Our customers strip concrete inside buildings, where hand-held breakers injure people and excavators don't fit.
We need a remote-controlled demolition robot of the one-tonne class, with a hydraulic breaker, and expect to sell 200 a year.

1. The tool's tip must reach at least 3.3 m forward of the machine's turning centre. It must work all round the machine, square to floors, walls and ceilings, and past beams and pipes.
2. It must carry a tool of up to 150 kg at full reach in any direction, on a level floor, without tipping.
3. It must take a push of 4.5 kN along the tool without damage.
4. It must drive through a doorway 850 mm wide. With the tool and bolted-on fittings off, it must fit a lift car 2.2 m deep.
5. It must set itself up and work in a passage 2.0 m wide.
6. It may weigh at most 1,300 kg with the breaker.
7. It must travel at 2.5 km/h or more on the level, and climb ramps of 25 degrees.
8. It runs at 15 kW from a 400 V three-phase, 32 A site socket with five poles. The electrics follow EN 60204-1.
9. The operator steers it by radio from up to 80 m; the console is ordered separately. A stop button or a lost link must cut power to all movements within 1 s.
10. A burst hose must not drop the load or the machine.
11. It works eight-hour shifts in dust, spray and falling rubble, and must bring site water to the tool to bind dust.
12. One person must be able to change the tool on site without lifting gear.
13. It must have points for lashing it down in a van and for lifting it by crane.

## Design

**What tips it over**

The hardest demand is 150 kg far out on a light machine. I allow 967 kg for the machine without its tool, of which 180 kg is arm. At full reach, arm and tool together put about 700 kg·m about the turning centre.

Standing on tracks that fit the doorway, the machine tips about a line 0.385 m out. The remaining 787 kg gives 787 × 0.385 = 303 kg·m, against 700 − 330 × 0.385 = 573. It falls over. A fixed wide base would hold it but not pass the door, so it gets four folding legs. With the feet about 0.73 m out to the side, 575 kg·m stands against 459, a margin of 1.25. Over the rear feet, 0.81 m back, it is less, because I estimate the base's own weight to lie 0.17 m back: 787 × 0.64 = 504 against 700 − 330 × 0.81 = 433, or 1.16.

**Power low in the base, a small turret above**

Motor and pump could ride in the turret, which would spare the main oil supply a rotary joint. But the pack is 690 mm long. Centred on the turret it sweeps a radius of about 360 mm and leaves no room for the arm's foot. It goes into the base, where it also lowers the centre of gravity. Oil, signals and 24 V reach the turret through a bought rotary union with a slip ring, so slewing needs no end stop.

The base is a ductile iron casting. Its side walls stand about 340 mm apart, which leaves room for the motor's 300 mm flange, and thin with the draft from 17 mm at the parting line to about 8 at the foot. A welded tub would need many added pads for the ring, track beams and brackets; a casting has them in one piece, and 200 a year keeps a pattern in use. Sand casting asks for 1 to 2 degrees of draft, a core under the ring seat, and stock on the faces that are milled.

**Three arm members**

Two members and a tilting tool reach a given point at a given tool angle in practically one posture, so a beam in the way ends the job. A third member gives a choice. The members measure 720, 1,230 and 780 mm between pins. With the first at its lowest, 53°, and the rest level, reach is 170 + 430 + 1,230 + 780 + 1,063 = 3,673 mm.

They are S355 weldments: laser-cut 8 mm sides, 6 mm webs and turned hubs and bosses. Bores are finished after welding, because welding pulls them out of line.

**Cylinders against the load**

I size at 200 bar, with relief at 250. Arms 1 and 2 have 70 mm bores and 40 mm rods; arm 3 and tilt have 60 and 35.

- Arm 1 needs 6.3 kNm at full reach. Its cylinder pulls there: 51.8 kN × 0.229 m = 11.9 kNm. Leaning fully back it has 6.0 against 3.4.
- Arm 2 needs 5.0 kNm, and has 13.2 open and 8.9 folded.
- Arm 3 needs 2.1, and has 8.0 and 6.7.
- Tilt needs 0.7, and has at least 2.5 at both ends. Two rockers and a push link turn the cylinder's stroke into 159° of tool movement.

The arm's 35 mm pivot pins are 42CrMo4, running in bronze bushes. A loose pin would hammer its lugs oval under a breaker, so split taper sleeves lock these pins in the lugs.

**Slewing**

A 160 cm³ orbital motor turns a 14-tooth pinion in a 72-tooth ring. At 160 bar and after losses this gives 1.8 kNm. The extended arm has an inertia of about 1,900 kg·m². From 6 rpm the crossover valve stops it with 2.1 kNm in 1,900 × 0.63 / 2,100 = 0.6 s. The 6.9 kNm tilting moment loads the worst of the ring's 16 inner M12 screws with 4 × 6,900 / (16 × 0.338) = 5.1 kN, which is little for class 10.9.

**Legs and tracks**

With the arm out over one foot, that foot carries about 7 kN. The leg's cylinder lifts 56.5 kN × 0.0665 / 0.52 = 7.2 kN, and its lock valve holds 10 kN at 280 bar. The cylinder runs into a bent 5 mm steel channel, and a steel guard covers its upper end. Its anchor pin spans the bracket freely: 2,245 Nm / 4,209 mm³ = 530 MPa at 250 bar and 597 at the lock valve's 280, so it is hardened through, to yield at about 750. Two 20 mm dowels take each bracket's twist: 7.2 × 0.735 / 0.25 = 21 kN each, or 67 MPa.

Each track drive gives 750 Nm on a pitch radius of 137.5 mm, so the pair pulls 10.9 kN. A 25° ramp needs 1,160 × 9.81 × sin 25° = 4.8 kN at my upper estimate of the mass.

**Oil, electricity and hoses**

The 18 cm³ pump gives 52 l/min at 2,900 rpm. The bought breaker takes at most 45 l/min at 150 bar, or 11.3 kW. Full flow at 200 bar would need 17 kW, so the controllers scale the valves back. A soft starter limits the motor's starting surge on the 32 A socket.

Counterbalance valves in the turret hold the arm, and burst valves in the cylinder ports guard the hoses between. The legs' lock valves sit directly on their cylinders.

Four hoses climb each side of the arm in clamps. Three a side end in quick couplings under a steel wing. From there one short hose a side feeds the tilt cylinder, and two 1,400 mm loops a side run on to the tool. Water has a line of its own.

**Changing the tool**

Hooks on the adapter hang on the holder's stubs and carry the unlocked tool. It swings home, and a wedge of 1 in 16, which locks itself, is driven across by hammer.

**Covers, assembly and service**

Hoods are vacuum-formed ASA, which gives double curves from simple tools at this volume. Turret caps, rod guards and belly are steel.

Tracks and legs are bolted to the base first. The power unit rises in from below on its belly plate. Slew drive, decks, tank and rear hoop follow, then the base's hoses and wiring, the front cover, turret, arm, the arm's hoses and the other covers. A belly hatch opens onto pump, union and slew motor. The hoods come off by thumb screws, and the filter bowl draws out sideways.

**Check against the brief**

1. Reach met: 3.67 m. Walls met, with the whole tool level as above. Floors met: with arms 2 and 3 falling 6.5°, the tool's pivot is 0.71 + 0.58 − 0.23 = 1.06 m up, and the tool tilts 94° down. The third member gives a choice of posture past beams and pipes; clearance is to be tested. Low ceilings missed: with the first member leaning fully back and the tool at its 64° limit, the chisel stands square only from 0.71 + 0.46 + 0.87 + 1.06 = 3.1 m up. The tilt linkage must reach 90°, so that arms 2 and 3 can lie level: 0.71 + 0.46 + 1.06 = 2.2 m. That may cost tilting force. Slewing has no end stop, but the site's water hose enters the turret directly and winds up, so with water on the operator must turn back. Whether that suits you is still to be asked; if not, the union needs a water passage.
2. Lifting is met. The tipping margin, 1.16 at worst, rests on estimated masses: to be tested. With the tool 2.3 m beyond the rear feet it spares (504 − 433) / 2.3 = 31 kg there, where excavators keep a quarter of the tipping load, here 50 of 200 kg. The base needs ballast in front, sized after weighing.
3. To be tested. I estimate 255 MPa in arm 1's cylinder toe at 250 bar. That scales to about 306 at 300 bar, where the counterbalance valves yield; S355 gives way at 355. Fatigue there and in the welds at arm 2's lift pin is the arm's weak spot: its life must be worked out before release, and toe or welds strengthened if it falls short.
4. Doorway met: 771 mm. Folded length is estimated at 1.94 m: to be tested.
5. Met: about 1.67 m standing, 1.79 m while the legs swing.
6. Met: 1,107 kg by allowance. My tally of the pieces is nearer 1,160 kg, also inside the limit; ballast and steel covers must fit in the 140 kg left.
7. Speed met: 3.0 km/h. Pull is enough for the ramp; grip and oil pick-up are to be tested.
8. Supply and power met: 27 A for the 15 kW motor and 1 A for the 24 V supply, against 32 A; conformity to be tested.
9. The receiver is rated for 100 m and opens its stop relays 0.5 s after losing the link. They drop the motor contactor and the valve supply, whatever the controllers do. Met on ratings; the whole chain is to be timed, and the range tested once the hoods are steel.
10. Valves are fitted at every arm and leg cylinder; to be tested. A slow leak in an arm hose can still let the arm sink, because a burst valve shuts only on fast flow. The counterbalance valves must move onto the arm's cylinders, which takes room and new hose runs.
11. Water met. Cabinet and controllers have gaskets; their tightness against dust and spray is to be tested. Heat is to be tested: the cooler sheds 5 kW, and the tank's 13.7 l pass the pump in 16 s at full flow, which is short: the heat balance must be worked out, and cooler or tank enlarged if it fails. Heavy rubble can crack the plastic hoods and front cover. They must become sheet steel, which costs weight and curves, and the radio under them then needs its aerial outside; drop tests set the gauge.
12. Hooks, wedge and hand couplings are there for it; a change by one person is to be tested.
13. Four lashing eyes and two sling holes in arm 2 are there; balance on the crane is to be tested.

The model that follows has none of these four changes yet. We can't release the machine before it has all four; until then it falls short of your brief.

design.py (build123d, millimetres) builds the pieces and their assembly, and ends with product, the parts list, where each made piece names the folder of its shop programs. Its other words: bodies: what moves as one, the first standing still; joins: how the copies of a body hold; joints: a tree, each at 0 in the pose drawn; stops: copies that meet at the end of a range; loops: pins that close a linkage; couples: gears, screws, belts and cables; cables: drawn only; order: each copy with the way it comes from, and how far; show: about six seconds of the product at work; digs: goes into the ground; yearly: how many are made in a year; spec: the ratings, loads, sizes and flows of such a product; drives: what moves each axis; tools: tool points with their payload; harnesses: wires and cables with their ends, holds and runs, cut to length. Part 1 of 7:

FILE: design.py
"""Remote-controlled demolition robot, one-tonne class, with a hydraulic breaker.

Base and turret are dimensioned from the slew axis and the underside of the tracks:
x forward, y to the left, z up. Each arm member, link and leg has a plane frame of
its own: x along it, y up, z along its pins.
"""
import functools
import math
from collections import defaultdict, namedtuple

from build123d import *


# ---- Pose
LIFT = 60  # the legs hold the tracks this far off the floor
SLEW, ARM1_ANGLE, ARM2_ANGLE, ARM3_ANGLE, TOOL_ANGLE = -58, 111, -98, -60, -49

# ---- Baseplate
TUB_REAR, TUB_FRONT, TUB_HALF = -715, 405, 190  # machined faces
TUB_BOTTOM, PARTING, LEDGE_TOP, LEDGE_HALF = 93, 356, 368, 200
TUB_WALL, TUB_END_WALL, TUB_CORNER, CAST_DRAFT = 17, 20, 44, 1
DRUM_R, DRUM_WALL, DRUM_BORE_R, DRUM_TOP, DRUM_SEAT = 226, 12, 168, 445, 30
ARCHES = [(-515, 110, 222), (-365, 110, 240), (-150, 30, 106), (150, 200, 240)]  # x, width, top; behind the beams
BEAM_BOLTS = [(x, z) for x in (-265, -140, -15) for z in (162, 202)]
BRACKET_BOLTS = [(y, z) for y in (-70, 70) for z in (275, 338)]
BRACKET_DOWELS, DOWEL_D, DOWEL_L, DOWEL_SEAT = [(-125, 338), (125, 338)], 20, 30, 16
BRACKET_SEAT, JIG_LUGS_X, JIG_HOLES = 255, (-560, -320, 360), [(-660, 135), (-620, 310), (-440, 310), (-200, 310), (-80, 310), (60, 310), (250, 310), (330, 135)]
HOSE_PORTS, HOSE_PORT_D = [(-112, 288), (112, 288)], 44
DECK_BOLTS_X, HOOP_BOLTS_X, DECK_BOLT_Y = (-440, -250, 260), (-696, -654), 179
CORNER_BOLTS = [(x, y) for x in (-692, 382) for y in (-167, 167)]
HATCH_SEAM = BEAM_BOLTS[0][0]
BELLY_BOLTS = [(HATCH_SEAM - 13, y) for y in (-182, 182)] + CORNER_BOLTS[:2]
HATCH_BOLTS = [(x, y) for x in (HATCH_SEAM + 13, BEAM_BOLTS[-1][0]) for y in (-182, 182)] + CORNER_BOLTS[2:]
BELLY_T, DECK_T, DECK_HALF, RAIL_TOP = 5, 4, 374.5, 466
DECK_TOP = LEDGE_TOP + DECK_T

# ---- Tracks
GAUGE, TRACK_W, TRACK_PITCH, TRACK_LINKS = 590, 180, 72, 34
TRACK_R, TREAD_H, TRACK_INNER_R, LUG_H = 170, 16, 128, 20
SPROCKET_X, SPROCKET_TEETH, SPROCKET_T = -515, 12, 20
WHEELBASE = (TRACK_LINKS - SPROCKET_TEETH) * TRACK_PITCH / 2
IDLER_X = SPROCKET_X + WHEELBASE
HUB_D, HUB_PCD, DRIVE_PCD, DRIVE_SPIGOT = 156, 178, 216, 96
BEAM_TOP, BEAM_BOTTOM, BEAM_REAR, BEAM_FRONT = 256, 122, -335, 325
BEAM_INNER_T, BEAM_OUTER_T, BEAM_GAP, BEAM_OUTER_TOP = 15, 6, 147, 240
BULKHEADS_X, TENSIONER_PORT_X, TENSIONER_D, TENSIONER_SCREWS, RECOIL = (-330, 20), 62, 50, [(0, -36), (0, 36)], 40
BEAM_COVER_SCREWS = [(-318, 138), (-318, 224), (35, 182)]
ROLLERS_X, ROLLER_R, ROLLER_W = (-150, 85), 48, 109.4
ROLLER_Z = TRACK_R - TRACK_INNER_R + ROLLER_R
AXLE_D, IDLER_HUB_W, YOKE_T, YOKE_H, YOKE_REACH = 25, 88.4, 10, 48, 140
YOKE_RAIL_X, YOKE_RAIL_L, YOKE_RAIL_H, YOKE_PLAY = 125, 180, 18, 0.3
BEAM_INSIDE = TUB_HALF + BEAM_INNER_T

# ---- Outriggers; a leg's frame has its origin on the pivot, x outward
LEG_Y, LEG_Z, FRONT_SPLAY = 215, 255, 12
BRACKET_GAP, BRACKET_T, BRACKET_BOTTOM, BRACKET_TOP, FLANGE_T = 142, 10, 205, 464, 15
BRACKET_COVER_SCREWS, BRACKET_CAP_SCREWS = [(y, z) for y in (-113, 113) for z in (225, 385)], [(y, 443) for y in (-44, 44)]
LEG_ANCHOR, LEG_ROD_PIN = (-41, 108), (447, -222)
LEG_TIP, LEG_SLOPE, LEG_BACK, LEG_TAPER = (570, -244), 42, 385, 2
LEG_T, LEG_TIP_FLAT, LEG_CHAMFER = 5, 36, 30
LEG_SOLE, FOOT_X, FOOT_L, FOOT_W, FOOT_T = -292, 520, 156, 180, 6
FOOT_SCREWS = [(-60, 0), (60, 0)]
LEG_GUARD_RISE, LEG_GUARD_POSTS = 124, (76, 120)

# ---- Cylinders, along the axis from the base pin
Ram = namedtuple("Ram", "bore outer rod closed stroke thread")
LARGE_RAM, SMALL_RAM = Ram(70, 82, 40, 550, 350, 74), Ram(60, 72, 35, 550, 340, 64)  # bores and strokes
LEG_RAM = SMALL_RAM._replace(closed=400, stroke=190)
EYE_FOOT, EYE_W, EYE_R = 32, 50, 30
CAP_L, SPIGOT_L, PISTON_L, GLAND_L, GLAND_FLANGE = 28, 4, 35, 50, 12
GLAND_THREAD_L, PORT_SEAT, PORT_RISE = 18, 18, 10
ROOT_FACE, WELD_BEVEL, LEAD_IN = 0.8, 30, 15  # the cap's butt weld, and the seals' way into the bore
TUBE_START = EYE_FOOT + CAP_L
OIL_BAR, RELIEF_BAR = 200, 250
GUARD_T, GUARD_POST_T, GUARD_SCREW_PITCH = 3, 15, 20

# ---- Pivots
PIN_D, BUSH_D, BUSH_L, BOSS_D, COLLAR_D = 35, 41, 24, 56, 68
SMALL_BUSH_D, SMALL_BUSH_L, WHEEL_SEAL_D, WHEEL_SEAL_L, THRUST_T, END_FLOAT = 31, 30, 35, 6, 2, 0.3
PLAY, PRESS, WELD_GAP, SQUEEZE = 0.08, 0.08, 0.3, 0.55
BUSH_CLOSES = 0.07  # by so much its bore narrows as it is pressed in
SLEEVE_CAP, SLEEVE_DRAW, TAPER_L, TAPER_D = 4, 2.5, 15, 27
ARM_SPAN, LEG_SPAN, HOLDER_SPAN = 154, 182, 232  # over the lugs
FORK_GAP, FORK_T, HUB_L = 124, 15, 123

# ---- Slew drive
RING_D, RING_SPLIT, RING_OUTER_PCD, RING_INNER_PCD, RING_BOLTS = 440, 372, 408, 338, 16
RING_H, RING_STEP, SLEW_PLATE_T, SKIM, PILOT_DEPTH, PILOT_PLAY = 55, 8, 15, 1, 2, 0.1
RING_BOTTOM = DRUM_TOP - SKIM + SLEW_PLATE_T - PILOT_DEPTH
SLEW_MODULE, RING_TEETH, PINION_TEETH, PINION_SHIFT, PINION_W = 4, 72, 14, 0.3, 36
PINION_X = SLEW_MODULE * (RING_TEETH - PINION_TEETH) / 2
SAE_A_PILOT, SAE_A_BOLTS = 82.55, 106.4  # SAE J744 A, two-bolt flange
UNION_PCD, UNION_FLANGE_T, UNION_NECK, UNION_FLATS = 130, 12, 64, 54

# ---- Turret
TURRET_R, TURRET_T = 255, 20
TURRET_BOTTOM = RING_BOTTOM + RING_H - PILOT_DEPTH
TURRET_TOP = TURRET_BOTTOM + TURRET_T
ARM1_FOOT, RAM1_FOOT = (170, 650), (-88, 715)
SKIRT_R, SKIRT_SEAM, SKIRT_FRONT, BOWL_FOOT_R, BOWL_SCREW_R = 322, 668, 195, 268, 242
SKIRT_STAYS, SKIRT_SCREWS_Z = (95, 180, 265), (738, 776)
BOWL_SCREWS = (46, 115, 162, 198, 245, 314)
CAP_RIDGE, CAP_FRONT_L, CAP_REAR_L, CAP_FALL, CAP_REAR_FALL = (-85, 962), 360, 165, 8, 30
CAP_INNER, CAP_OUTER, RAIL_Y, RAIL_D, RAIL_WALL, GUARD_FOOT_T = 135, 256, 238, 22, 2, 10
RAIL_FOOT, POST_FOOT, FOOT_BOLTS = (-185, 150), (105, 216), [(0, -28), (0, 28)]
VALVE_BOLTS = [(x, z) for x in (-62, 72) for z in (570, 650)]
CABLE_WAY, CHEEK_CLAMP = (106, 556), (-5, 680, 35)
STAND_X, STAND_Z, STAND_Y, STAND_T = 150, 640, 112, 6
LAMP_ALONG, LAMP_Y = 305, 188

# ---- Arm: pin centres in each member's frame
ARM1_L, ARM1_HORN, ARM1_TOE, ARM1_THROAT_R = 720, (789, 118), (-30, -132), 300
ARM2_L, ARM2_LIFT, ARM2_LUG, ARM2_BELLY_R = 1230, (232, -23), (497, -102), 48
LIFTING_HOLE, LIFTING_HOLE_D = (158, 12), 32  # through fork and side, for the hooks of a sling
ARM3_L, ARM3_HEEL, ARM3_HORN, ARM3_ROCKER = 780, (155, -150), (-15, 110), (700, 0)
ROCKER_L, ROCKER_EYE, LINK_L, HOLDER_EYE = 285, (193, 54), 190, (102, 142)
ARM_W, ARM_SIDE_T, WEB_T = 120, 8, 6
ARM1_CLAMP, ARM2_CLAMP, CLAMP_PITCH = (484, -12, 35), (360, 4, 0), 64  # x, y, angle
COUPLING_X, COUPLINGS_Y, COUPLING_Z = 975, (-28, -70, -112), 108
DEFLECTOR_SCREWS = [(715, 8), (770, 8)]

# ---- Tool
ADAPTER_X, ADAPTER_T, EAR_T, EAR_Z, EAR_PLAY = 195, 20, 20, 97, 0.5
HOOK_BACK = (0, -12, 68)  # middle and radius
HOOK_ANGLE, HOOK_DEPTH, HOOK_MOUTH, SWING_ON = 30, 55, 125, 48  # the stub's way out of the hook, and the turn before the tool can be lifted off
WEDGE_X, WEDGE_FACE, WEDGE_T, WEDGE_H, WEDGE_TAPER, WEDGE_ENDS = 128, 84, 20, 42, 1 / 16, (-140, 145)  # the height is that at its middle
LINCH_D, LINCH_PITCH, LINCH_IN, CLIP_WIRE = 5, 10, 17, 4
BREAKER_Y, BREAKER_FLANGE, BREAKER_L = 40, 25, 615
BREAKER_BOLTS = [(x, y) for x in (-97, 97) for y in (-78, 78)]
CHISEL_D, CHISEL_PLAY, CHISEL_L, CHISEL_TOP = 50, 0.3, 448, 400  # its top when pressed home
CHISEL_HEAD_D, CHISEL_HEAD_L, CHISEL_DROP, BLOW, BITE = 38, 30, 25, 30, 8  # the piston runs BLOW before it strikes, and may follow by BITE
RETAINER_D, RETAINER_X, RETAINER_Z, RETAINER_NECK = 24, 32.2, 545, 16
LOCK_PIN_D, LOCK_PIN_L, LOCK_PIN_Y = 10, 140, 50
LOCK_PIN_Z = RETAINER_Z - (RETAINER_NECK + LOCK_PIN_D) / 2 - 0.1

# ---- Power unit
MOUNT_H, MOTOR_H, MOTOR_FLANGE_X = 25, 132, -265  # IEC 132 B35
MOTOR_Z = TUB_BOTTOM + MOUNT_H + MOTOR_H
MOTOR_FEET = [(MOTOR_FLANGE_X - 89 - x, y) for x in (0, 178) for y in (-108, 108)]
MOTOR_PCD, MOTOR_SPIGOT, MOTOR_SHAFT, BELL_L = 265, 230, 38, 140
TANK_AT, TANK_L, TANK_W, TANK_H, TANK_T = (-606, 122), 260, 240, 290, 2  # 17.9 l with its dome, between the cooler and the sweep of arm 1's toe; filled with 13.7 of the machine's 26 l
TANK_RISE, TANK_FOOT, TANK_CHAMFER, TANK_BOLTS_Y = 10, 32, 40, (-8, 96)

# ---- Rear hoop, cabinet, controllers
HOOP_X, HOOP_D, HOOP_FOOT_Y, HOOP_TOP_Y, HOOP_TOP, HOOP_BEND = -692, 32, 315, 250, 870, 70
HOOP_FOOT_T, PANEL_T, HOOP_TIE = 10, 3, (-654, 335)
PANEL_X = HOOP_X + HOOP_D / 2
COOLER_SCREWS = [(y, z) for y in (-172, 172) for z in (490, 760)]
COOLER_Z = sum(z for _, z in COOLER_SCREWS) / 4
CORNER_SCREWS = [(262, 500), (250, 630)]
OPERATOR_HOLE = 22.5  # IEC 60947-5-1, for the stop button and the main switch
STOP_AT, LEAD_AT, LAMP_LEAD_AT = (-100, 818), (0, 808), (100, 800)
CABLE_ARM_AT, CABLE_ARM_L, CABLE_ARM_FALL, CABLE_ARM_W = (-715, 784), 460, 33, 56
CABINET_AT, CABINET_L, CABINET_H, CABINET_D, CABINET_T = (-638, -215), 372, 222, 142, 2
CASE_L, CASE_W, CASE_H, CASE_WALL, CASE_EARS = 160, 110, 24, 4, 180
BOARD_L, BOARD_W, BOARD_T, BOARD_CORNER, BOARD_Z = 132, 96, 1.6, 6, 13
BOARD_SCREWS = [(x, y) for x in (-40, 40) for y in (-43, 43)]
CASE_SCREWS = [(x, y) for x in (-74, 74) for y in (-49, 49)]
SOCKETS = {"J1": (-52, 29), "J2": (0, 29), "J3": (48, 29), "J4": (-52, -29), "J5": (52, -29)}
SOCKET_PINS = {  # each socket has a pole count of its own, so that no two plugs can be swapped
    "J1": ["+24V", "+24V", "COIL", "+24E", "GND", "GND", "READY", "+24E"],
    "J2": [net for first in (1, 2) for net in (*(f"V{k}" for k in range(first, 15, 2)), "+24C")],
    "J3": ["+24S", "CANH", "+24S", "IN1", None, None, "GND", "CANL", "GND", "IN2", None, None],
    "J4": ["+24B", "CANH", "+24F", "GND", "CANL", "GND"],
    "J5": ["+24A", "+24A", "+24A", None, None, "AUX1", None, "AUX2", None, "AUX3"]}
BASE_CASE_AT = (-112, -275, 440)

# ---- Covers
COVER_WALL, HOOD_HALF, HOOD_BOTTOM, HOOD_INNER = 3.5, 378, 440, 130
COVER_HOLE, COLLAR_T = 8.5, 1
HOOD_REAR, HOOD_FRONT, SCOOP_BOTTOM = -645, 255, 489
HOOD_ROWS = [  # x, top of the side, top of the shoulder, top of the hump, top of the scoop, depth of the scoop
    (-665, 652, 709, 840, 604, 0), (-585, 650, 707, 839, 602, 0), (-505, 646, 703, 825, 600, 0),
    (-425, 639, 695, 779, 598, 0), (-345, 630, 685, 729, 594, 0), (-265, 619, 672, 694, 588, 6),
    (-185, 606, 658, 676, 577, 8), (-105, 591, 642, 660, 564, 8), (-25, 575, 624, 642, 550, 7),
    (55, 557, 603, 621, 534, 4), (130, 538, 580, 598, 517, 1), (205, 516, 552, 570, 498, 0),
    (275, 494, 524, 542, 479, 0)]
HOOD_OPENING_X, HOOD_OPENING_R, HOOD_NOSE_Y = -12, 354, 262
HOOD_SCREWS_X, HOOD_SCREW_Z = (-554, -160, 241), 452
HOOD_PEGS_X, PEG_D, PEG_HEAD, PEG_SHANK = (-583, 110), 8, 12, 6
HOOD_DROP = (PEG_HEAD + 0.5 - PEG_D) / 2
CORNER_FRONT, BODY_HALF = -598, 385.5
NOSE_REAR, NOSE_FRONT, NOSE_TOP, NOSE_POST = 256, 403, 500, (330, 318)

S355, S235, DC01, C45 = "structural steel S355", "mild steel S235", "steel DC01", "steel C45"
CRMO, BRONZE, ALUMINIUM = "alloy steel 42CrMo4", "phosphor bronze", "aluminium 6061-T6"
ORANGE, GREY, BLACK, SILVER = "#cc502e paint", "#45484d paint", "#202124 paint", "#8d96a3 paint"
ZINC, RUBBER, DARK_PLASTIC = "zinc steel", "black rubber", "#3a3d42 plastic"
COARSE = {3: 0.5, 4: 0.7, 5: 0.8, 6: 1, 8: 1.25, 10: 1.5, 12: 1.75, 16: 2, 20: 2.5, 24: 3}
CLEAR = {3: 3.4, 4: 4.5, 5: 5.5, 6: 6.6, 8: 9, 10: 11, 12: 13.5, 16: 17.5, 20: 22}
HEXAGON = {6: (10, 4), 8: (13, 5.3), 10: (16, 6.4), 12: (18, 7.5), 16: (24, 10), 20: (30, 12.5)}
NUT_HEIGHTS = {6: (5.2, 7), 8: (6.8, 9.2), 10: (8.4, 11.4)}
X, Y, Z = Vector(1, 0, 0), Vector(0, 1, 0), Vector(0, 0, 1)
STANDING = (Align.CENTER, Align.CENTER, Align.MIN)
ORIGIN, SIDES = (0, 0), (1, -1)


# ======== Plane geometry and sketch tools

def sin(degrees):
    return math.sin(math.radians(degrees))


def cos(degrees):
    return math.cos(math.radians(degrees))


def tan(degrees):
    return math.tan(math.radians(degrees))


def polar(r, angle, about=ORIGIN):
    return about[0] + r * cos(angle), about[1] + r * sin(angle)


def heading(a, b):
    return math.degrees(math.atan2(b[1] - a[1], b[0] - a[0]))


def swung(point, angle, onto=ORIGIN):
    """A point of a link that is turned by angle and hung on the pin at onto."""
    return polar(math.hypot(*point), heading(ORIGIN, point) + angle, onto)


def included(a, b, opposite):
    """The angle between the sides a and b of a triangle."""
    return math.degrees(math.acos((a * a + b * b - opposite * opposite) / (2 * a * b)))


def bolt_circle(d, count, start=0):
    return [polar(d / 2, start + 360 * k / count) for k in range(count)]


def closed(stretches):
    """A face bounded by corners (one point) and arcs (three points), with straight lines between them."""
    edges = []
    for this, after in zip(stretches, stretches[1:] + stretches[:1]):
        if len(this) == 3:
            edges.append(Edge.make_three_point_arc(*this))
        if math.dist(this[-1], after[0]) > 1e-6:
            edges.append(Edge.make_line(this[-1], after[0]))
    face = Face(Wire(edges))
    return face if face.normal_at().Z > 0 else -face


def corner_arc(before, corner, after):
    at, r = corner[:2], corner[2] if len(corner) > 2 else 0
    if not r:
        return [at]
    back, on = heading(at, before), heading(at, after)
    half = ((on - back + 180) % 360 - 180) / 2
    reach = r / abs(tan(half))
    return [polar(reach, back, at), polar(r / abs(sin(half)) - r, back + half, at), polar(reach, on, at)]


def outline(*corners):
    """A polygon through corners (x, y) or (x, y, fillet radius)."""
    return closed([corner_arc(corners[k - 1], c, corners[(k + 1) % len(corners)]) for k, c in enumerate(corners)])


def lobes(*circles):
    """The outline of a string led anticlockwise round circles (x, y, r); a negative r is a hollow."""
    normals = [heading(a, b) - math.degrees(math.acos((a[2] - b[2]) / math.dist(a[:2], b[:2])))
               for a, b in zip(circles, circles[1:] + circles[:1])]
    stretches = []
    for k, (x, y, r) in enumerate(circles):
        sweep = (normals[k] - normals[k - 1]) % 360 - 360 * (r < 0)
        stretches.append([polar(r, normals[k - 1] + sweep * f, (x, y)) for f in ((0, 0.5, 1) if r else (0,))])
    return closed(stretches)


def oblong(x0, y0, x1, y1, r=0):
    return outline((x0, y0, r), (x1, y0, r), (x1, y1, r), (x0, y1, r))


def symmetric(*half):
    """Corners of an outline that is the same on both sides of x = 0."""
    return [*half, *((-c[0], *c[1:]) for c in reversed(half))]


def half_section(*corners):
    """The section of a turned piece: corners (radius, z) or (radius, z, chamfer)."""
    points = []
    for k, c in enumerate(corners):
        near = (corners[k - 1], corners[(k + 1) % len(corners)])
        points += [polar(c[2], heading(c, n), c) for n in near] if len(c) > 2 else [c]
    return Plane.XZ * outline(*points)


def ring_section(bore, outer, length, edge=0.5):
    return half_section((bore / 2, 0, edge), (outer / 2, 0, edge), (outer / 2, length, edge), (bore / 2, length, edge))


def holes(d, points):
    with Locations(*points):
        Circle(d / 2, mode=Mode.SUBTRACT)


def window(face):
    add(face, mode=Mode.SUBTRACT)


def block(x0, y0, z0, x1, y1, z1, r=0, mode=Mode.ADD):
    extrude(Pos(0, 0, z0) * oblong(x0, y0, x1, y1, r), z1 - z0, dir=Z, mode=mode)


def post(d, at, along, length, mode=Mode.ADD):
    add(Solid.make_cylinder(d / 2, length, Plane(at, z_dir=along)), mode=mode)


def hexagon(flats, at, along, length, mode=Mode.ADD):
    extrude(Plane(at, z_dir=along) * outline(*bolt_circle(flats / cos(30), 6)), length, dir=along, mode=mode)


Elbow, ELBOW_L = namedtuple("Elbow", "corner inward neck out"), 30


def elbow(port):
    """A swivel elbow in a unit's port, which spares a main hose its tightest bend"""
    hexagon(27, Vector(port.corner) - port.inward * 14, port.inward, port.neck + 14)
    post(24, port.corner, port.out, ELBOW_L)


# ======== Drilled and tapped holes

Drilling = namedtuple("Drilling", "at along d depth pitch through")


def drilled(at, along, d, depth, through=True):
    return Drilling(Vector(at), along, d, depth, 0, through)


def tapped(at, along, d, depth, through=False, pitch=None):
    return Drilling(Vector(at), along, d, depth, pitch or COARSE[d], through)


def drill(drillings):
    cutters = []
    for h in drillings:
        core, floor = (h.d - h.pitch) / 2, h.depth + 3 * h.pitch
        bottom = [(core, h.depth), (core, floor)] if h.pitch else []
        end = [(0, h.depth)] if h.through else [*bottom, (0, floor + core * tan(31))]
        cutters.append(Plane(h.at, z_dir=h.along) * Solid.revolve(half_section((0, 0), (h.d / 2, 0), (h.d / 2, h.depth), *end), 360, Axis.Z))
    add(cutters, mode=Mode.SUBTRACT)


def threads(drillings, male=False):
    return [{"male": male, "d": h.d, "pitch": h.pitch, "from": list(h.at), "to": list(h.at + h.along * h.depth)} for h in drillings if h.pitch]


def stud(at, along, d, length, pitch=None):
    return threads([tapped(at, along, d, length, pitch=pitch)], male=True)


# ======== Sheet metal and bent tube

Bend = namedtuple("Bend", "start end angle")
Blank = namedtuple("Blank", "face thickness radius bends base")


def k_factor(thickness, radius):
    return 0.38 if radius <= thickness else 0.43 if radius <= 3 * thickness else 0.5


def allowance(angle, thickness, radius):
    return math.radians(abs(angle)) * (radius + k_factor(thickness, radius) * thickness)


def unrolled(legs, angles, thickness, radius):
    """For a section measured to sharp corners on its underside: in the flat, where each leg starts, each bend line, and the end."""
    starts, lines = [0], []
    for leg, angle in zip(legs, angles):
        saved = (radius + thickness * (angle > 0)) * tan(abs(angle) / 2) - allowance(angle, thickness, radius) / 2
        lines.append(starts[-1] + leg - saved)
        starts.append(lines[-1] - saved)
    return starts, lines, starts[-1] + legs[-1]


def folded(blank):
    """The flat blank with its flanges turned up or down about their bend lines."""
    t, r = blank.thickness, blank.radius
    zones = {}
    for bend in blank.bends:
        half = allowance(bend.angle, t, r) / 2
        zones[bend] = Pos(bend.start) * Rot(0, 0, heading(bend.start, bend.end)) * oblong(-1, -half, math.dist(bend.start, bend.end) + 1, half)
    panels = list(Compound(blank.face.cut(*zones.values()).faces()).faces())
    solids = []

    def fold(point, place):
        panel = min(panels, key=lambda f: f.distance_to(point))
        panels.remove(panel)
        solids.append(place * Solid.extrude(panel, Z * t))
        for bend in [b for b, zone in zones.items() if zone.distance_to(panel) < 1e-5]:
            strip, width = Compound(blank.face.intersect(zones.pop(bend)).faces()).faces()[0], allowance(bend.angle, t, r)
            line = Pos(bend.start) * Rot(0, 0, heading(bend.start, bend.end))
            if (line.inverse() * Pos(panel.closest_points(strip.center())[0])).position.Y > 0:
                line = line * Rot(0, 0, 180)
            root = line * Pos(0, -width / 2)
            corners = (root.inverse() * strip).vertices()
            near, far = ([f(v.X for v in corners if abs(v.Y - y) < 1e-4) for f in (min, max)] for y in (0, width))
            centre = t + r if bend.angle > 0 else -r

            def turn(f):
                return Pos(0, 0, centre) * Rot(bend.angle * f, 0, 0) * Pos(0, 0, -centre)

            cuts = [turn(f) * (Plane.XZ * oblong(near[0] + (far[0] - near[0]) * f, 0, near[1] + (far[1] - near[1]) * f, t)) for f in (k / 6 for k in range(7))]
            square = math.dist(near, far) < 1e-4
            knee = Solid.revolve(cuts[0], abs(bend.angle), Axis((0, 0, centre), X * bend.angle)) if square else Solid.make_loft([c.outer_wire() for c in cuts])
            solids.append(place * root * knee)
            fold((root * Pos(sum(far) / 2, width + 0.1)).position, place * root * turn(1) * Pos(0, -width) * root.inverse())

    fold(Vector(blank.base), Location())
    return solids[0].fuse(*solids[1:], tol=1e-4).solid()


def channel_bends(x0, x1, lines, angles):
    """Bends along x, the same on both sides of y = 0."""
    return [Bend((x0, side * y), (x1, side * y), angle) for y, angle in reversed(list(zip(lines, angles))) for side in SIDES]


def cross_bends(y0, y1, lines, angles):
    return [Bend((x, y0), (x, y1), angle) for x, angle in zip(lines, angles)]


Pipe = namedtuple("Pipe", "points d wall radius")


def bent_tube(pipe):
    with BuildPart() as tube:
        with BuildLine() as path:
            FilletPolyline(*pipe.points, radius=pipe.radius)
        with BuildSketch(Plane(pipe.points[0], z_dir=Vector(pipe.points[1]) - Vector(pipe.points[0]))):
            Circle(pipe.d / 2)
            Circle(pipe.d / 2 - pipe.wall, mode=Mode.SUBTRACT)
        sweep(path=path.wire())
    return tube.part


# ======== The list of pieces

PIECES = {}


def listed(entry):
    def register(make):
        make = functools.cache(make)
        folder = make.__name__.removeprefix("make_")
        make.title = folder.replace("_", " ").capitalize()
        PIECES[make.title] = entry if "bought" in entry else {"folder": folder, **entry}
        return make
    return register


def made(material, finish, **more):
    return listed({"material": material, "finish": finish, **more})


def bought(name, finish=ZINC, **more):
    return listed({"bought": name, "finish": finish, **more})


# ======== Standard screws and nuts: from M10 up of class 10.9; those in tapped holes and weld nuts are set with thread locker

def hex_bolt(d, length):
    with BuildPart() as bolt:
        hexagon(HEXAGON[d][0], (0, 0, 0), Z, HEXAGON[d][1])
        post(d, (0, 0, 0), -Z, length)
    return bolt.part


def cap_screw(d, length):
    head = {3: 5.5, 4: 7, 6: 10, 8: 13, 10: 16, 12: 18}[d]
    with BuildPart() as screw:
        revolve(half_section((0, -length), (d / 2, -length), (d / 2, 0), (head / 2, 0), (head / 2, d, d / 10), (0, d)), Axis.Z)
        hexagon(0.8 * d, (0, 0, d), -Z, d / 2, Mode.SUBTRACT)
    return screw.part


def button_screw(d, length):
    head, high = 1.75 * d, 0.55 * d
    with BuildPart() as screw:
        revolve(Plane.XZ * outline((0, -length), (d / 2, -length), (d / 2, 0), (head / 2, 0), (head / 2, high, 0.8 * high), (0, high)), Axis.Z)
        hexagon(0.6 * d, (0, 0, high), -Z, high / 2, Mode.SUBTRACT)
    return screw.part


def lock_nut(d):
    flats, (thread, high) = HEXAGON[d][0], NUT_HEIGHTS[d]
    with BuildPart() as nut:
        hexagon(flats, (0, 0, 0), Z, thread)
        post(0.88 * flats, (0, 0, 0), Z, high)
        post(d, (0, 0, 0), Z, high, Mode.SUBTRACT)
    return nut.part


def plain_nut(d):
    with BuildPart() as nut:
        hexagon(HEXAGON[d][0], (0, 0, 0), Z, NUT_HEIGHTS[d][0])
        post(d, (0, 0, 0), Z, NUT_HEIGHTS[d][0], Mode.SUBTRACT)
    return nut.part


WASHER_T = 1.6


def washer(outer):
    with BuildPart() as disc:
        with BuildSketch():
            Circle(outer / 2)
            holes(6.4, [ORIGIN])
        extrude(amount=WASHER_T)
    return disc.part


@listed({"bought": "ISO7089 M6"})
def make_plain_washer():
    return washer(12)


@bought("toothed conical contact washer M6, NF E 25-511", material="spring steel", grams=1.5)
def make_contact_washer():
    """Drawn pressed flat."""
    return washer(14)


@functools.cache
def fastener(title, standard, shape, *sizes):
    make, size = functools.cache(lambda: shape(*sizes)), "M" + "x".join(map(str, sizes))
    make.title = f"{title} {size}"
    PIECES[make.title] = {"bought": f"{standard} {size}"}
    return make


BOLT = functools.partial(fastener, "Bolt", "ISO4017", hex_bolt)
CAP_SCREW = functools.partial(fastener, "Cap screw", "ISO4762", cap_screw)
BUTTON_SCREW = functools.partial(fastener, "Button screw", "ISO7380", button_screw)
NUT = functools.partial(fastener, "Lock nut", "ISO7040", lock_nut)
PLAIN_NUT = functools.partial(fastener, "Nut", "ISO4032", plain_nut)
WELD_NUTS, NUT_PILOT = {4: (9, 3.5), 6: (11, 5), 8: (14, 6.5)}, {4: 6, 6: 8, 8: 10.5}  # DIN 929: flats and height; the hole that centres it


@functools.cache
def weld_nut(d):
    flats, high = WELD_NUTS[d]

    @functools.cache
    def make():
        with BuildPart() as nut:
            hexagon(flats, (0, 0, 0), Z, high)
            post(NUT_PILOT[d] - 0.1, (0, 0, 0), -Z, d / 10)
            post(d, (0, 0, -1), Z, high + 1, Mode.SUBTRACT)
        return nut.part

    make.title = f"Weld nut M{d}"
    PIECES[make.title] = {"bought": f"weld nut DIN 929 M{d}", "material": S235, "finish": "steel", "threads": threads([tapped((0, 0, -d / 10), Z, d, high + d / 10)])}
    return make


# ======== Pivots: expanding pins, locked in the lugs by slit taper sleeves

PIN_R = (PIN_D - PLAY) / 2


def pin_holes(span):
    return [tapped((0, 0, side * span / 2), Z * -side, 16, 26) for side in SIDES]


def expanding_pin(span):
    end = span / 2
    with BuildPart() as pin:
        revolve(half_section((0, -end), (TAPER_D / 2, -end), (PIN_R, TAPER_L - end), (PIN_R, end - TAPER_L), (TAPER_D / 2, end), (0, end)), Axis.Z)
        drill(pin_holes(span))
    return pin.part


@made(CRMO, "steel")
def make_arm_pin():
    return expanding_pin(ARM_SPAN)


@made(CRMO, "steel")
def make_leg_pin():
    return expanding_pin(LEG_SPAN)


@made(CRMO, "steel")
def make_holder_pin():
    return expanding_pin(HOLDER_SPAN)


SLIT_W, SLIT_L, SLEEVE_CAP_R = 3, 12, 22


@made(C45, "blackened steel")
def make_taper_sleeve():
    """Split on one side. Its cap, on z = 0, stands clear of lug and pin, so that the end bolt drives it up the cone and spreads it in the lug: by 1.3 mm at most."""
    def cone(depth):
        return TAPER_D / 2 + (depth - SLEEVE_DRAW) * (PIN_R - TAPER_D / 2) / TAPER_L, -depth

    hole, skin = CLEAR[16] / 2, (PIN_D + PRESS) / 2
    with BuildPart() as sleeve:
        revolve(half_section((hole, SLEEVE_CAP), (SLEEVE_CAP_R, SLEEVE_CAP, 1), (SLEEVE_CAP_R, 0), (skin, 0), (skin, -TAPER_L, 0.3), cone(TAPER_L), cone(0), (hole, 0)), Axis.Z)
        with Locations((0, 0, -TAPER_L)):
            Box(2 * PIN_D, SLIT_W, SLIT_L, align=STANDING, mode=Mode.SUBTRACT)
            Box(SLIT_W, 2 * PIN_D, SLIT_L, align=STANDING, mode=Mode.SUBTRACT)
        block(0, -SLIT_W / 2, -TAPER_L, PIN_D, SLIT_W / 2, SLEEVE_CAP, mode=Mode.SUBTRACT)
    return sleeve.part


def ring(bore, outer, length, edge=0.5):
    with BuildPart() as piece:
        revolve(ring_section(bore, outer, length, edge), Axis.Z)
    return piece.part


@made(BRONZE, "bronze")
def make_bush():
    return ring(PIN_D + BUSH_CLOSES, BUSH_D + PRESS, BUSH_L)


@made(BRONZE, "bronze")
def make_small_bush():
    """For rollers and idlers, which are filled with grease for life between their two seals."""
    return ring(AXLE_D + BUSH_CLOSES, SMALL_BUSH_D + PRESS, SMALL_BUSH_L)


@bought("cassette shaft seal 25 x 35 x 6", RUBBER, material="rubber NBR", grams=8)
def make_wheel_seal():
    return ring(AXLE_D - 2 * SQUEEZE, WHEEL_SEAL_D + 0.2, WHEEL_SEAL_L)


@bought("bronze thrust washer 25 x 42 x 2", "bronze", material=BRONZE, grams=15)
def make_thrust_washer():
    return ring(AXLE_D + 0.1, 42, THRUST_T, 0.2)


DUST_SEAL_L, HUB_WAIST_D = 4, 38
HUB_SEAT_L = DUST_SEAL_L + BUSH_L


@bought("pin dust seal 35 x 41 x 4", RUBBER, material="rubber NBR", grams=3)
def make_dust_seal():
    return ring(PIN_D - 2 * SQUEEZE, BUSH_D + 0.2, DUST_SEAL_L)


HUB_R = (BOSS_D - WELD_GAP) / 2


def grease_hole(r, length):
    """Leads to the room between a pair of bushes"""
    return [tapped((0, r, length / 2), -Y, 6, r - HUB_WAIST_D / 2 + 0.5, through=True)]


@bought("grease nipple DIN 71412 A M6", grams=3, threads=stud((0, 0, 0), -Z, 6, 5.5))
def make_grease_nipple():
    with BuildPart() as nipple:
        revolve(half_section((0, -5.5), (3, -5.5), (3, 3), (2.4, 3), (2.4, 6), (3.25, 7), (3.25, 9.5, 1.5), (0, 9.5)), Axis.Z)
        hexagon(7, (0, 0, 0), Z, 3)
    return nipple.part


def stepped_bore(seat_d, seat_l, waist_d, length):
    """Corners of a bore with a seat and a shoulder at each end, from the far end back."""
    return [(seat_d / 2, length, 0.5), *groove(seat_d / 2, waist_d / 2, (length - seat_l, seat_l)), (seat_d / 2, 0, 0.5)]


def greased_hub(length):
    """Welded from between the side plates; the seats are bored afterwards."""
    with BuildPart() as hub:
        revolve(half_section((HUB_R, 0, 0.5), (HUB_R, length, 0.5), *stepped_bore(BUSH_D, HUB_SEAT_L, HUB_WAIST_D, length)), Axis.Z)
        drill(grease_hole(HUB_R, length))
    return hub.part


@made(S355, ORANGE)
def make_hub():
    return greased_hub(HUB_L)


BOSS_L = (ARM_SPAN - EYE_W) / 2 - 0.5


def collared_boss(collar, bevel=0):
    """Its outer face lies on z = 0; it reaches through the side plate to the cylinder's eye."""
    bore, neck = PIN_D / 2, (BOSS_D - WELD_GAP) / 2
    rim = [(COLLAR_D / 2 - (collar - ROOT_FACE) * tan(bevel), 0), (COLLAR_D / 2, ROOT_FACE - collar)] if bevel else [(COLLAR_D / 2, 0, 2)]
    with BuildPart() as boss:
        revolve(half_section((bore, 0, 0.5), *rim, (COLLAR_D / 2, -collar), (neck, -collar), (neck, -BOSS_L, 1), (bore, -BOSS_L, 0.5)), Axis.Z)
    return boss.part


@made(S355, ORANGE)
def make_boss():
    return collared_boss((ARM_SPAN - ARM_W) / 2)


@made(S355, ORANGE)
def make_arm_2_boss():
    """At the lift pin its bevel and the rear fork's hollow form a groove, backed by the side. It is welded full, and the weld runs on round the boss"""
    return collared_boss(FORK_T, WELD_BEVEL)


@made(S355, ORANGE)
def make_rocker_boss():
    return ring(PIN_D, BOSS_D - WELD_GAP, BOSS_L)


@made(S355, BLACK, folder="rocker_boss")
def make_cheek_boss():
    return ring(PIN_D, BOSS_D - WELD_GAP, BOSS_L)


def headed_pin_holes(span):
    return [tapped((0, 0, -span), Z, 12, 24)]


def headed_pin(span):
    with BuildPart() as pin:
        revolve(half_section((0, 5), (PIN_HEAD_R, 5, 1), (PIN_HEAD_R, 0), (PIN_R, 0), (PIN_R, -span, 1), (0, -span)), Axis.Z)
        drill(headed_pin_holes(span))
    return pin.part


ANCHOR_SPAN, TOE_SPAN, END_WASHER_T, PIN_HEAD_R = BRACKET_GAP + 2 * BRACKET_T, 110, 5, 21


@made(CRMO, "steel")
def make_anchor_pin():
    """Spans the bracket freely: 530 MPa at the relief pressure, so it is hardened through."""
    return headed_pin(ANCHOR_SPAN)


@made(CRMO, ZINC)
def make_toe_pin():
    return headed_pin(TOE_SPAN)


@made(S355, ZINC)
def make_end_washer():
    with BuildPart() as washer:
        with BuildSketch():
            Circle(PIN_HEAD_R)
            holes(CLEAR[12], [ORIGIN])
        extrude(amount=END_WASHER_T)
    return washer.part


# ======== Hydraulic cylinders

def tube_length(ram):
    return SPIGOT_L + PISTON_L + ram.stroke + GLAND_L


def rod_length(ram):
    """From the piston's face to the eye."""
    return ram.closed - EYE_FOOT - TUBE_START - SPIGOT_L - PISTON_L


def rod_port(ram):
    return tube_length(ram) - GLAND_L + 5


def tube_holes(ram):
    return [drilled((ram.outer / 2, 0, rod_port(ram)), -X, PORT_SEAT, 10)]


def tube_thread(ram):
    return threads([tapped((0, 0, tube_length(ram)), -Z, ram.thread, GLAND_THREAD_L, pitch=2)])


def bevel_length(ram):
    return ((ram.outer - ram.bore) / 2 - ROOT_FACE) * tan(WELD_BEVEL)


def ram_tube(ram):
    """Threaded for the gland, and honed once its bosses are welded on. The butt weld to the cap fills the whole wall, backed by the cap's spigot."""
    bore, outer, thread, end = ram.bore / 2, ram.outer / 2, ram.thread / 2, tube_length(ram)
    relief = end - GLAND_THREAD_L
    with BuildPart() as tube:
        revolve(half_section((bore, 0), (bore + ROOT_FACE, 0), (outer, bevel_length(ram)), (outer, end, 0.5), (thread, end), (thread, relief), (thread + 0.3, relief),
                             (thread + 0.3, relief - 4), (bore + 1, relief - 4), (bore, relief - 4 - 1 / tan(LEAD_IN))), Axis.Z)
        drill(tube_holes(ram))
    return tube.part


def cap_holes(ram):
    side = (ram.outer / 2, 0, CAP_L / 2)
    return [drilled(side, -X, PORT_SEAT, 20, through=False), drilled((ram.outer / 2 - 16, 0, CAP_L + SPIGOT_L), -Z, 10, 16)]


def ram_cap(ram):
    outer, spigot = ram.outer / 2, ram.bore / 2 - 0.1
    with BuildPart() as cap:
        revolve(half_section((0, 0), (outer, 0, 2), (outer, CAP_L - bevel_length(ram)), (ram.bore / 2 + ROOT_FACE, CAP_L), (spigot, CAP_L),
                             (spigot, CAP_L + SPIGOT_L, 1), (0, CAP_L + SPIGOT_L)), Axis.Z)
        drill(cap_holes(ram))
    return cap.part


NECK_D, NECK_L, NECK_SEAT, NECK_CORD, PISTON_RECESS = 21, 4, 26, 3, 1
SHANK_D, SHANK_L = 24, 32  # M24 x 2, for the piston and for the rod's eye
ROD_THREAD = stud((0, 0, -NECK_L), -Z, SHANK_D, SHANK_L - NECK_L, pitch=2)
PISTON_THREAD = threads([tapped((0, 0, PISTON_RECESS), Z, SHANK_D, PISTON_L - NECK_L - PISTON_RECESS, pitch=2)])
PISTON_HOLES = [drilled((0, side * 20, PISTON_RECESS), Z, 6, 6, through=False) for side in SIDES]  # for a pin spanner
SEAL_DEPTH, PISTON_SEAL, ROD_SEAL, WIPER, GLAND_RING = 4, (12, 22), (28, 36), (53, 58), (17, 21)  # grooves
GUIDE_DEPTH, GUIDE_W, GUIDES_AT, PISTON_GAP = 1.55, 5.6, (3, 26), 0.4  # ISO 10766


def rod_holes(ram):
    return [tapped((0, 0, rod_length(ram)), -Z, SHANK_D, SHANK_L + 4, pitch=2)]


def shank_corners():
    """A threaded shank with its relief, under a shoulder on z = 0."""
    return [(0, -SHANK_L), (SHANK_D / 2, -SHANK_L, 1.5), (SHANK_D / 2, -NECK_L), (NECK_D / 2, -NECK_L), (NECK_D / 2, 0)]


def ram_rod(ram):
    """The piston's shoulder lies on z = 0."""
    r, end = (ram.rod - PLAY) / 2, rod_length(ram)
    with BuildPart() as rod:
        revolve(half_section(*shank_corners(), (r, 0, 1.5), (r, end, 0.5), (0, end)), Axis.Z)
        drill(rod_holes(ram))
    return rod.part


def groove(r, floor, span):
    return [(r, span[0]), (floor, span[0]), (floor, span[1]), (r, span[1])]


def ram_piston(ram):
    """Rides on two guide rings. The recess lets oil under it when it lies on the cap."""
    r = (ram.bore - PISTON_GAP) / 2
    lower, upper = (groove(r, ram.bore / 2 - GUIDE_DEPTH, (z, z + GUIDE_W)) for z in GUIDES_AT)
    with BuildPart() as piston:
        revolve(half_section((12, PISTON_RECESS), (r - 5, PISTON_RECESS), (r - 5, 0), (r, 0, 1), *lower, *groove(r, ram.bore / 2 - SEAL_DEPTH, PISTON_SEAL), *upper,
                             (r, PISTON_L, 1), (NECK_SEAT / 2, PISTON_L, 0.8), (NECK_SEAT / 2, PISTON_L - NECK_L), (12, PISTON_L - NECK_L)), Axis.Z)
        drill(PISTON_HOLES)
    return piston.part


def guide_ring(ram):
    return ring(ram.bore - 2 * GUIDE_DEPTH, ram.bore - PLAY, GUIDE_W, 0.2)


@bought("piston guide ring 70 x 5.6 x 1.55, scarf-cut", "#6b4a2b plastic", material="PTFE", grams=4, flexible=True)
def make_large_guide_ring():
    return guide_ring(LARGE_RAM)


@bought("piston guide ring 60 x 5.6 x 1.55, scarf-cut", "#6b4a2b plastic", material="PTFE", grams=3, flexible=True)
def make_small_guide_ring():
    return guide_ring(SMALL_RAM)


@bought(f"ORING {NECK_D}x{NECK_CORD}", RUBBER, material="rubber NBR")
def make_neck_ring():
    """Keeps oil from passing the piston along its thread."""
    with BuildPart() as cord:
        Torus((NECK_D + NECK_CORD) / 2, NECK_CORD / 2)
    return cord.part


def gland_thread(ram):
    return stud((0, 0, GLAND_L - GLAND_THREAD_L), Z, ram.thread, GLAND_THREAD_L - 4, pitch=2)


def gland_holes(ram):
    """For a pin spanner."""
    return [drilled((0, side * (ram.outer + ram.rod + 8) / 4, GLAND_L + GLAND_FLANGE), -Z, 6, 6, through=False) for side in SIDES]


def ram_gland(ram):
    bore, land, thread, end = ram.rod / 2, (ram.bore - PLAY) / 2, ram.thread / 2, GLAND_L + GLAND_FLANGE
    start = GLAND_L - GLAND_THREAD_L
    with BuildPart() as gland:
        revolve(half_section((bore, 0, 1), (land - 4, 0, 1), (land - 4, 14), (land, 14, 0.5), *groove(land, ram.bore / 2 - 2.4, GLAND_RING),
                             (land, start), (thread, start, 1.5), (thread, GLAND_L - 4), (thread - 1.5, GLAND_L - 4), (thread - 1.5, GLAND_L),
                             (ram.outer / 2, GLAND_L), (ram.outer / 2, end, 2), (bore, end, 0.5),
                             *groove(bore, bore + SEAL_DEPTH, WIPER[::-1]), *groove(bore, bore + SEAL_DEPTH, ROD_SEAL[::-1])), Axis.Z)
        drill(gland_holes(ram))
    return gland.part


@made(S355, SILVER, threads=tube_thread(LARGE_RAM))
def make_large_tube():
    return ram_tube(LARGE_RAM)


@made(S355, SILVER, threads=tube_thread(SMALL_RAM))
def make_small_tube():
    return ram_tube(SMALL_RAM)


@made(S355, SILVER, threads=tube_thread(LEG_RAM))
def make_leg_tube():
    return ram_tube(LEG_RAM)


@made(S355, SILVER)
def make_large_cap():
    return ram_cap(LARGE_RAM)


@made(S355, SILVER)
def make_small_cap():
    return ram_cap(SMALL_RAM)


@made(S355, "chrome", threads=ROD_THREAD + threads(rod_holes(LARGE_RAM)))
def make_large_rod():
    return ram_rod(LARGE_RAM)


@made(S355, "chrome", threads=ROD_THREAD + threads(rod_holes(SMALL_RAM)))
def make_small_rod():
    return ram_rod(SMALL_RAM)


@made(S355, "chrome", threads=ROD_THREAD + threads(rod_holes(LEG_RAM)))
def make_leg_rod():
    return ram_rod(LEG_RAM)


@made("ductile iron", "steel", threads=PISTON_THREAD)
def make_large_piston():
    return ram_piston(LARGE_RAM)


@made("ductile iron", "steel", threads=PISTON_THREAD)
def make_small_piston():
    return ram_piston(SMALL_RAM)


@made("ductile iron", "blackened steel", threads=gland_thread(LARGE_RAM))
def make_large_gland():
    return ram_gland(LARGE_RAM)


@made("ductile iron", "blackened steel", threads=gland_thread(SMALL_RAM))
def make_small_gland():
    return ram_gland(SMALL_RAM)


@functools.cache
def seal(kind, bore, outer, length):
    """Its lip is drawn free, into the face that it runs on."""
    make = functools.cache(lambda: ring(bore - 2 * SQUEEZE * (kind in ("Rod seal", "Wiper")), outer + 2 * SQUEEZE * (kind in ("Piston seal", "Gland ring")), length, 0.8))
    make.title = f"{kind} {outer:g}"
    PIECES[make.title] = {"bought": f"hydraulic {kind.lower()} {bore:g} x {outer:g} x {length:g}", "finish": RUBBER, "material": "rubber NBR"}
    return make


EYE_HOLES = grease_hole(EYE_R, EYE_W)
EYE_BEVEL = 12  # filled by the weld


def eye_outline(*foot):
    """Round at one end; foot: the corners of one side of the other."""
    return lobes((0, 0, EYE_R), *((x, -y, 0) for x, y in foot), *((x, y, 0) for x, y in reversed(foot)))


@made(S355, SILVER)
def make_eye():
    """Bevel-welded to the cap on two sides, with a fillet all round."""
    with BuildPart() as eye:
        with BuildSketch():
            add(eye_outline((EYE_FOOT - EYE_BEVEL, EYE_R), (EYE_FOOT, EYE_R - EYE_BEVEL)))
            holes(BUSH_D, [ORIGIN])
        extrude(amount=EYE_W)
        drill(EYE_HOLES)
    return eye.part


@made(S355, SILVER, threads=stud((EYE_FOOT + NECK_L, 0, EYE_W / 2), X, SHANK_D, SHANK_L - NECK_L, pitch=2))
def make_rod_eye():
    """Screwed into the rod with high-strength thread locker. 300 Nm clamp its shoulder with 75 kN, more than the 65 kN that a cylinder pulls at the relief pressure."""
    shoulder = Plane((EYE_FOOT, 0, EYE_W / 2), z_dir=-X)
    with BuildPart() as eye:
        with BuildSketch():
            add(eye_outline((EYE_FOOT, EYE_R)))
            holes(BUSH_D, [ORIGIN])
        extrude(amount=EYE_W)
        revolve(shoulder * half_section(*shank_corners(), ORIGIN), Axis(shoulder.origin, X))
        drill(EYE_HOLES)
    return eye.part


PORT_THREAD = threads([tapped((0, 0, PORT_RISE), -Z, 14, PORT_RISE + 4, pitch=1.5)])  # ISO 9974 M14 x 1.5


@made(S355, SILVER, threads=PORT_THREAD)
def make_port_boss():
    neck = (PORT_SEAT - WELD_GAP) / 2
    with BuildPart() as boss:
        revolve(half_section((7, -4), (neck, -4, 0.3), (neck, 0), (11.5, 0), (11.5, PORT_RISE, 0.5), (7, PORT_RISE)), Axis.Z)
    return boss.part


BANJO_TAIL = (32, 0, 9)


def banjo():
    with BuildPart() as fitting:
        post(14, (0, 0, 0), -Z, 10)
        post(22, (0, 0, 0), Z, 17)
        hexagon(17, (0, 0, 17), Z, 4)
        post(15, BANJO_TAIL, -X, BANJO_TAIL[0])
        post(7, BANJO_TAIL, -X, BANJO_TAIL[0], Mode.SUBTRACT)
        post(8, (0, 0, 14), -Z, 24, Mode.SUBTRACT)
    return fitting.part


@bought("banjo hose end M14 x 1.5 with hose-burst valve, 350 bar", grams=110, threads=stud((0, 0, 0), -Z, 14, 10, 1.5))
def make_burst_valve():
    return banjo()

FEED_RUN, FEED_REACH, FEED_SOCKET = 330, 66, 8
FEED_PIPE = Pipe([(-FEED_SOCKET, 0, 0), (FEED_RUN, 0, 0), (FEED_RUN, FEED_REACH, 0)], 12, 2, 24)


@made(S235, ZINC)
def make_feed_pipe():
    """Brings the rod end's port down to the cylinder's foot, where it is clamped."""
    return bent_tube(FEED_PIPE)


@bought("banjo pipe end M14 x 1.5 with hose-burst valve and cutting ring 12, 350 bar", grams=110, threads=stud((0, 0, 0), -Z, 14, 10, 1.5))
def make_pipe_banjo():
    with BuildPart() as fitting:
        add(banjo())
        post(FEED_PIPE.d, BANJO_TAIL, -X, FEED_SOCKET, Mode.SUBTRACT)
    return fitting.part


PIPE_CLAMP_AT, PIPE_CLAMP_SCREWS, PIPE_PAD_T = 315, [(0, -10), (0, 10)], 8  # from the rod end's port
PIPE_CLAMP_H = PORT_RISE + BANJO_TAIL[2] - PIPE_PAD_T


def pipe_clamp_block(hole, height):
    with BuildPart() as pad:
        with BuildSketch():
            RectangleRounded(30, 36, 3)
            holes(hole, PIPE_CLAMP_SCREWS)
        extrude(amount=height)
    return pad.part


@made(S355, SILVER)
def make_pipe_pad():
    return pipe_clamp_block(6, PIPE_PAD_T)


@bought("pipe clamp half DIN 3015-1 for 12 mm", "black plastic", material="PP", grams=9)
def make_pipe_clamp():
    with BuildPart() as half:
        add(pipe_clamp_block(CLEAR[6], PIPE_CLAMP_H))
        post(FEED_PIPE.d, (-20, 0, PIPE_CLAMP_H), X, 40, Mode.SUBTRACT)
    return half.part


LEG_PORT_TURN, LOCK_VALVE_H, LOCK_VALVE_PORTS = 30, 30, [(36, -4, 13), (36, 30, 13)]
LOCK_PIPE_AT = (-34, *polar(LEG_RAM.outer / 2 + PORT_RISE + BANJO_TAIL[2], 90 - LEG_PORT_TURN, (0, -LEG_RAM.outer / 2 - PORT_RISE)))
LOCK_PIPE_L = rod_port(LEG_RAM) + CAP_L / 2 - BANJO_TAIL[0] + LOCK_PIPE_AT[0] + 2 * FEED_SOCKET


@bought("double pilot-operated check valve with shock relief 280 bar, banjo-mounted, cutting ring 12", grams=650)
def make_lock_valve():
    """Shuts both ends of a leg's cylinder on poppet seats until oil is fed to one of them"""
    with BuildPart() as valve:
        block(-16, -18, 0, 26, 44, LOCK_VALVE_H, 3)
        block(-16, 15, -10, 26, 44, 0, 3)
        for at in LOCK_VALVE_PORTS:
            hexagon(17, at, -X, 10)
        for y, way in ((-18, -Y), (44, Y)):  # the two cartridges
            hexagon(19, (12, y, 16), way, 6)
        hexagon(19, LOCK_PIPE_AT, X, 18)
        post(FEED_PIPE.d, LOCK_PIPE_AT, X, FEED_SOCKET, Mode.SUBTRACT)
        post(14.2, (0, 0, 0), Z, LOCK_VALVE_H, Mode.SUBTRACT)
    return valve.part


@bought("hollow bolt M14 x 1.5 with bonded seals", grams=50, threads=stud((0, 0, -LOCK_VALVE_H), -Z, 14, 10, 1.5))
def make_hollow_bolt():
    with BuildPart() as bolt:
        hexagon(19, (0, 0, 0), Z, 7)
        post(14, (0, 0, 0), -Z, LOCK_VALVE_H + 10)
        post(8, (0, 0, -12), -Z, LOCK_VALVE_H, Mode.SUBTRACT)
        post(5, (-7, 0, -17), X, 14, Mode.SUBTRACT)
    return bolt.part


@made(S235, ZINC)
def make_lock_pipe():
    """From the lock valve to the rod end"""
    with BuildPart() as pipe:
        with BuildSketch():
            Circle(FEED_PIPE.d / 2)
            Circle(FEED_PIPE.d / 2 - FEED_PIPE.wall, mode=Mode.SUBTRACT)
        extrude(amount=LOCK_PIPE_L)
    return pipe.part


PRESSURE_PIPE, RETURN_PIPE, SIGNAL_PIPE = Pipe([], 16, 2, 32), Pipe([], 18, 1.5, 32), Pipe([], 6, 1, 16)  # hydraulic tube EN 10305-4
PIPE_END_L = 32  # straight, for the cutting ring and its nut
Fitting = namedtuple("Fitting", "series thread pitch depth flats seat length")
FITTINGS = {6: Fitting("L", 10, 1, 8, 14, 8, 22), 16: Fitting("S", 22, 1.5, 14, 30, 18, 36), 18: Fitting("L", 22, 1.5, 14, 32, 18, 36)}  # ISO 8434-1, by the pipe's diameter


def pipe_port(pipe, at, along):
    size = FITTINGS[pipe.d]
    return tapped(at, along, size.thread, size.depth + 3, pitch=size.pitch)


@functools.cache
def pipe_fitting(d, neck):
    size = FITTINGS[d]

    @functools.cache
    def make():
        mouth = (0, 0, neck + size.length)
        with BuildPart() as fitting:
            post(size.thread, mouth, -Z, neck + size.length + size.depth)
            hexagon(min(size.flats, size.thread + 5), (0, 0, 0), Z, neck + size.seat / 2)
            hexagon(size.flats, mouth, -Z, size.length - size.seat)
            post(d, mouth, -Z, size.length - size.seat, Mode.SUBTRACT)
            post(0.75 * d, mouth, -Z, neck + size.length + size.depth, Mode.SUBTRACT)
        return fitting.part

    make.title = f"{'Long pipe' if neck else 'Pipe'} fitting {d}"
    PIECES[make.title] = {"bought": f"{'long' if neck else 'straight'} stud coupling ISO 8434-1 {size.series}{d}, M{size.thread} x {size.pitch}, with cutting ring and nut",
                          "finish": ZINC, "material": S235, "threads": stud((0, 0, 0), -Z, size.thread, size.depth, size.pitch)}
    return make


GUARD_SCREWS = [(side * GUARD_SCREW_PITCH / 2, 0) for side in SIDES]


@made(S355, SILVER)
def make_guard_pad():
    with BuildPart() as pad:
        with BuildSketch():
            RectangleRounded(38, 22, 3)
            holes(8, GUARD_SCREWS)
        extrude(amount=GUARD_POST_T)
    return pad.part


def guard_blank(length, half, flange, angle):
    """A channel that is screwed to the rod's eye and slides over the tube."""
    _, lines, edge = unrolled([half, flange], [angle], GUARD_T, 2 * GUARD_T)
    with BuildSketch() as flat:
        add(oblong(-length, -edge, 22, edge, 6))
        holes(CLEAR[8], GUARD_SCREWS)
    return Blank(flat.face(), GUARD_T, 2 * GUARD_T, channel_bends(-length, 22, lines, [angle]), (-50, 0))


def rod_guard_blank():
    return guard_blank(410, 24, 18, -45)


@made(S355, GREY)
def make_rod_guard():
    with BuildPart() as guard:
        add(folded(rod_guard_blank()))
    return guard.part


GUARD_GUIDE_T = 8


@made(S355, SILVER)
def make_guard_guide():
    """A bridge on the tube's mouth, under which the rod guard slides."""
    with BuildPart() as bridge:
        with BuildSketch():
            add(outline(*symmetric((49, 0, 3), (49, 60, 14))))
            holes(SMALL_RAM.outer, [ORIGIN])
            window(oblong(-41, 16, 41, EYE_R + GUARD_POST_T + GUARD_T + 1.5, 5))
        extrude(amount=GUARD_GUIDE_T)
    return bridge.part


def inner_guard_blank():
    _, lines, edge = unrolled([41, 58], [-90], GUARD_T, 2 * GUARD_T)
    half = [(22, 28, 4), (-25, 28), (-25, edge, 12), (-400, edge, 6)]
    with BuildSketch() as flat:
        add(outline(*half, *((c[0], -c[1], *c[2:]) for c in reversed(half))))
        holes(CLEAR[8], GUARD_SCREWS)
    return Blank(flat.face(), GUARD_T, 2 * GUARD_T, channel_bends(-400, -25, lines, [-90]), (-50, 0))


@made(S355, GREY)
def make_inner_guard():
    with BuildPart() as guard:
        add(folded(inner_guard_blank()))
    return guard.part


OUTER_GUARD_PAD = 95  # from the base pin


def outer_guard_blank():
    """Its forked ears straddle the bosses of the tilt cylinder's base pin, which lies under x = 0; a flap closes its end."""
    rise, rear, flap = SMALL_RAM.outer / 2 + GUARD_POST_T, -55, 52
    (_, top), lines, edge = unrolled([FORK_GAP / 2, rise + 28], [-90], GUARD_T, 2 * GUARD_T)
    with BuildSketch() as flat:
        add(oblong(rear, -edge, 435, edge, 8))
        add(oblong(rear - 48, -flap, 0, flap, 6))
        with Locations(*((0, side * (top + rise + 30)) for side in SIDES)):
            SlotCenterToCenter(60, COLLAR_D + 3, rotation=90, mode=Mode.SUBTRACT)
        holes(CLEAR[8], [(OUTER_GUARD_PAD + x, y) for x, y in GUARD_SCREWS])
    return Blank(flat.face(), GUARD_T, 2 * GUARD_T, cross_bends(-flap, flap, [rear - 8], [-90]) + channel_bends(rear, 435, lines, [-90]), (200, 0))


@made(S355, GREY)
def make_outer_guard():
    with BuildPart() as guard:
        add(folded(outer_guard_blank()))
    return guard.part


# ======== Baseplate: one iron casting, parted under its ledge

CAST_STOCK, END_STOCK, JIG_LUG_T, DRUM_FLAT = 3, 4.5, 7, 222
JIG_LUGS = [(x, side * (DRUM_FLAT - 8)) for x in JIG_LUGS_X for side in SIDES]


def tub_outline(side, end, r):
    return Pos(0, 0, PARTING) * oblong(TUB_REAR + end, side - TUB_HALF, TUB_FRONT - end, TUB_HALF - side, r)


def drum_room():
    with BuildPart() as room:
        with BuildSketch(Plane.XY.offset(PARTING)) as floor:
            Circle(DRUM_R - DRUM_WALL)
            Rectangle(2 * DRUM_R, 2 * (TUB_HALF - CAST_STOCK - TUB_WALL), mode=Mode.INTERSECT)
            fillet(floor.vertices(), 14)
        extrude(amount=DRUM_TOP - DRUM_SEAT - PARTING, taper=1.5 * CAST_DRAFT)
    return room.part
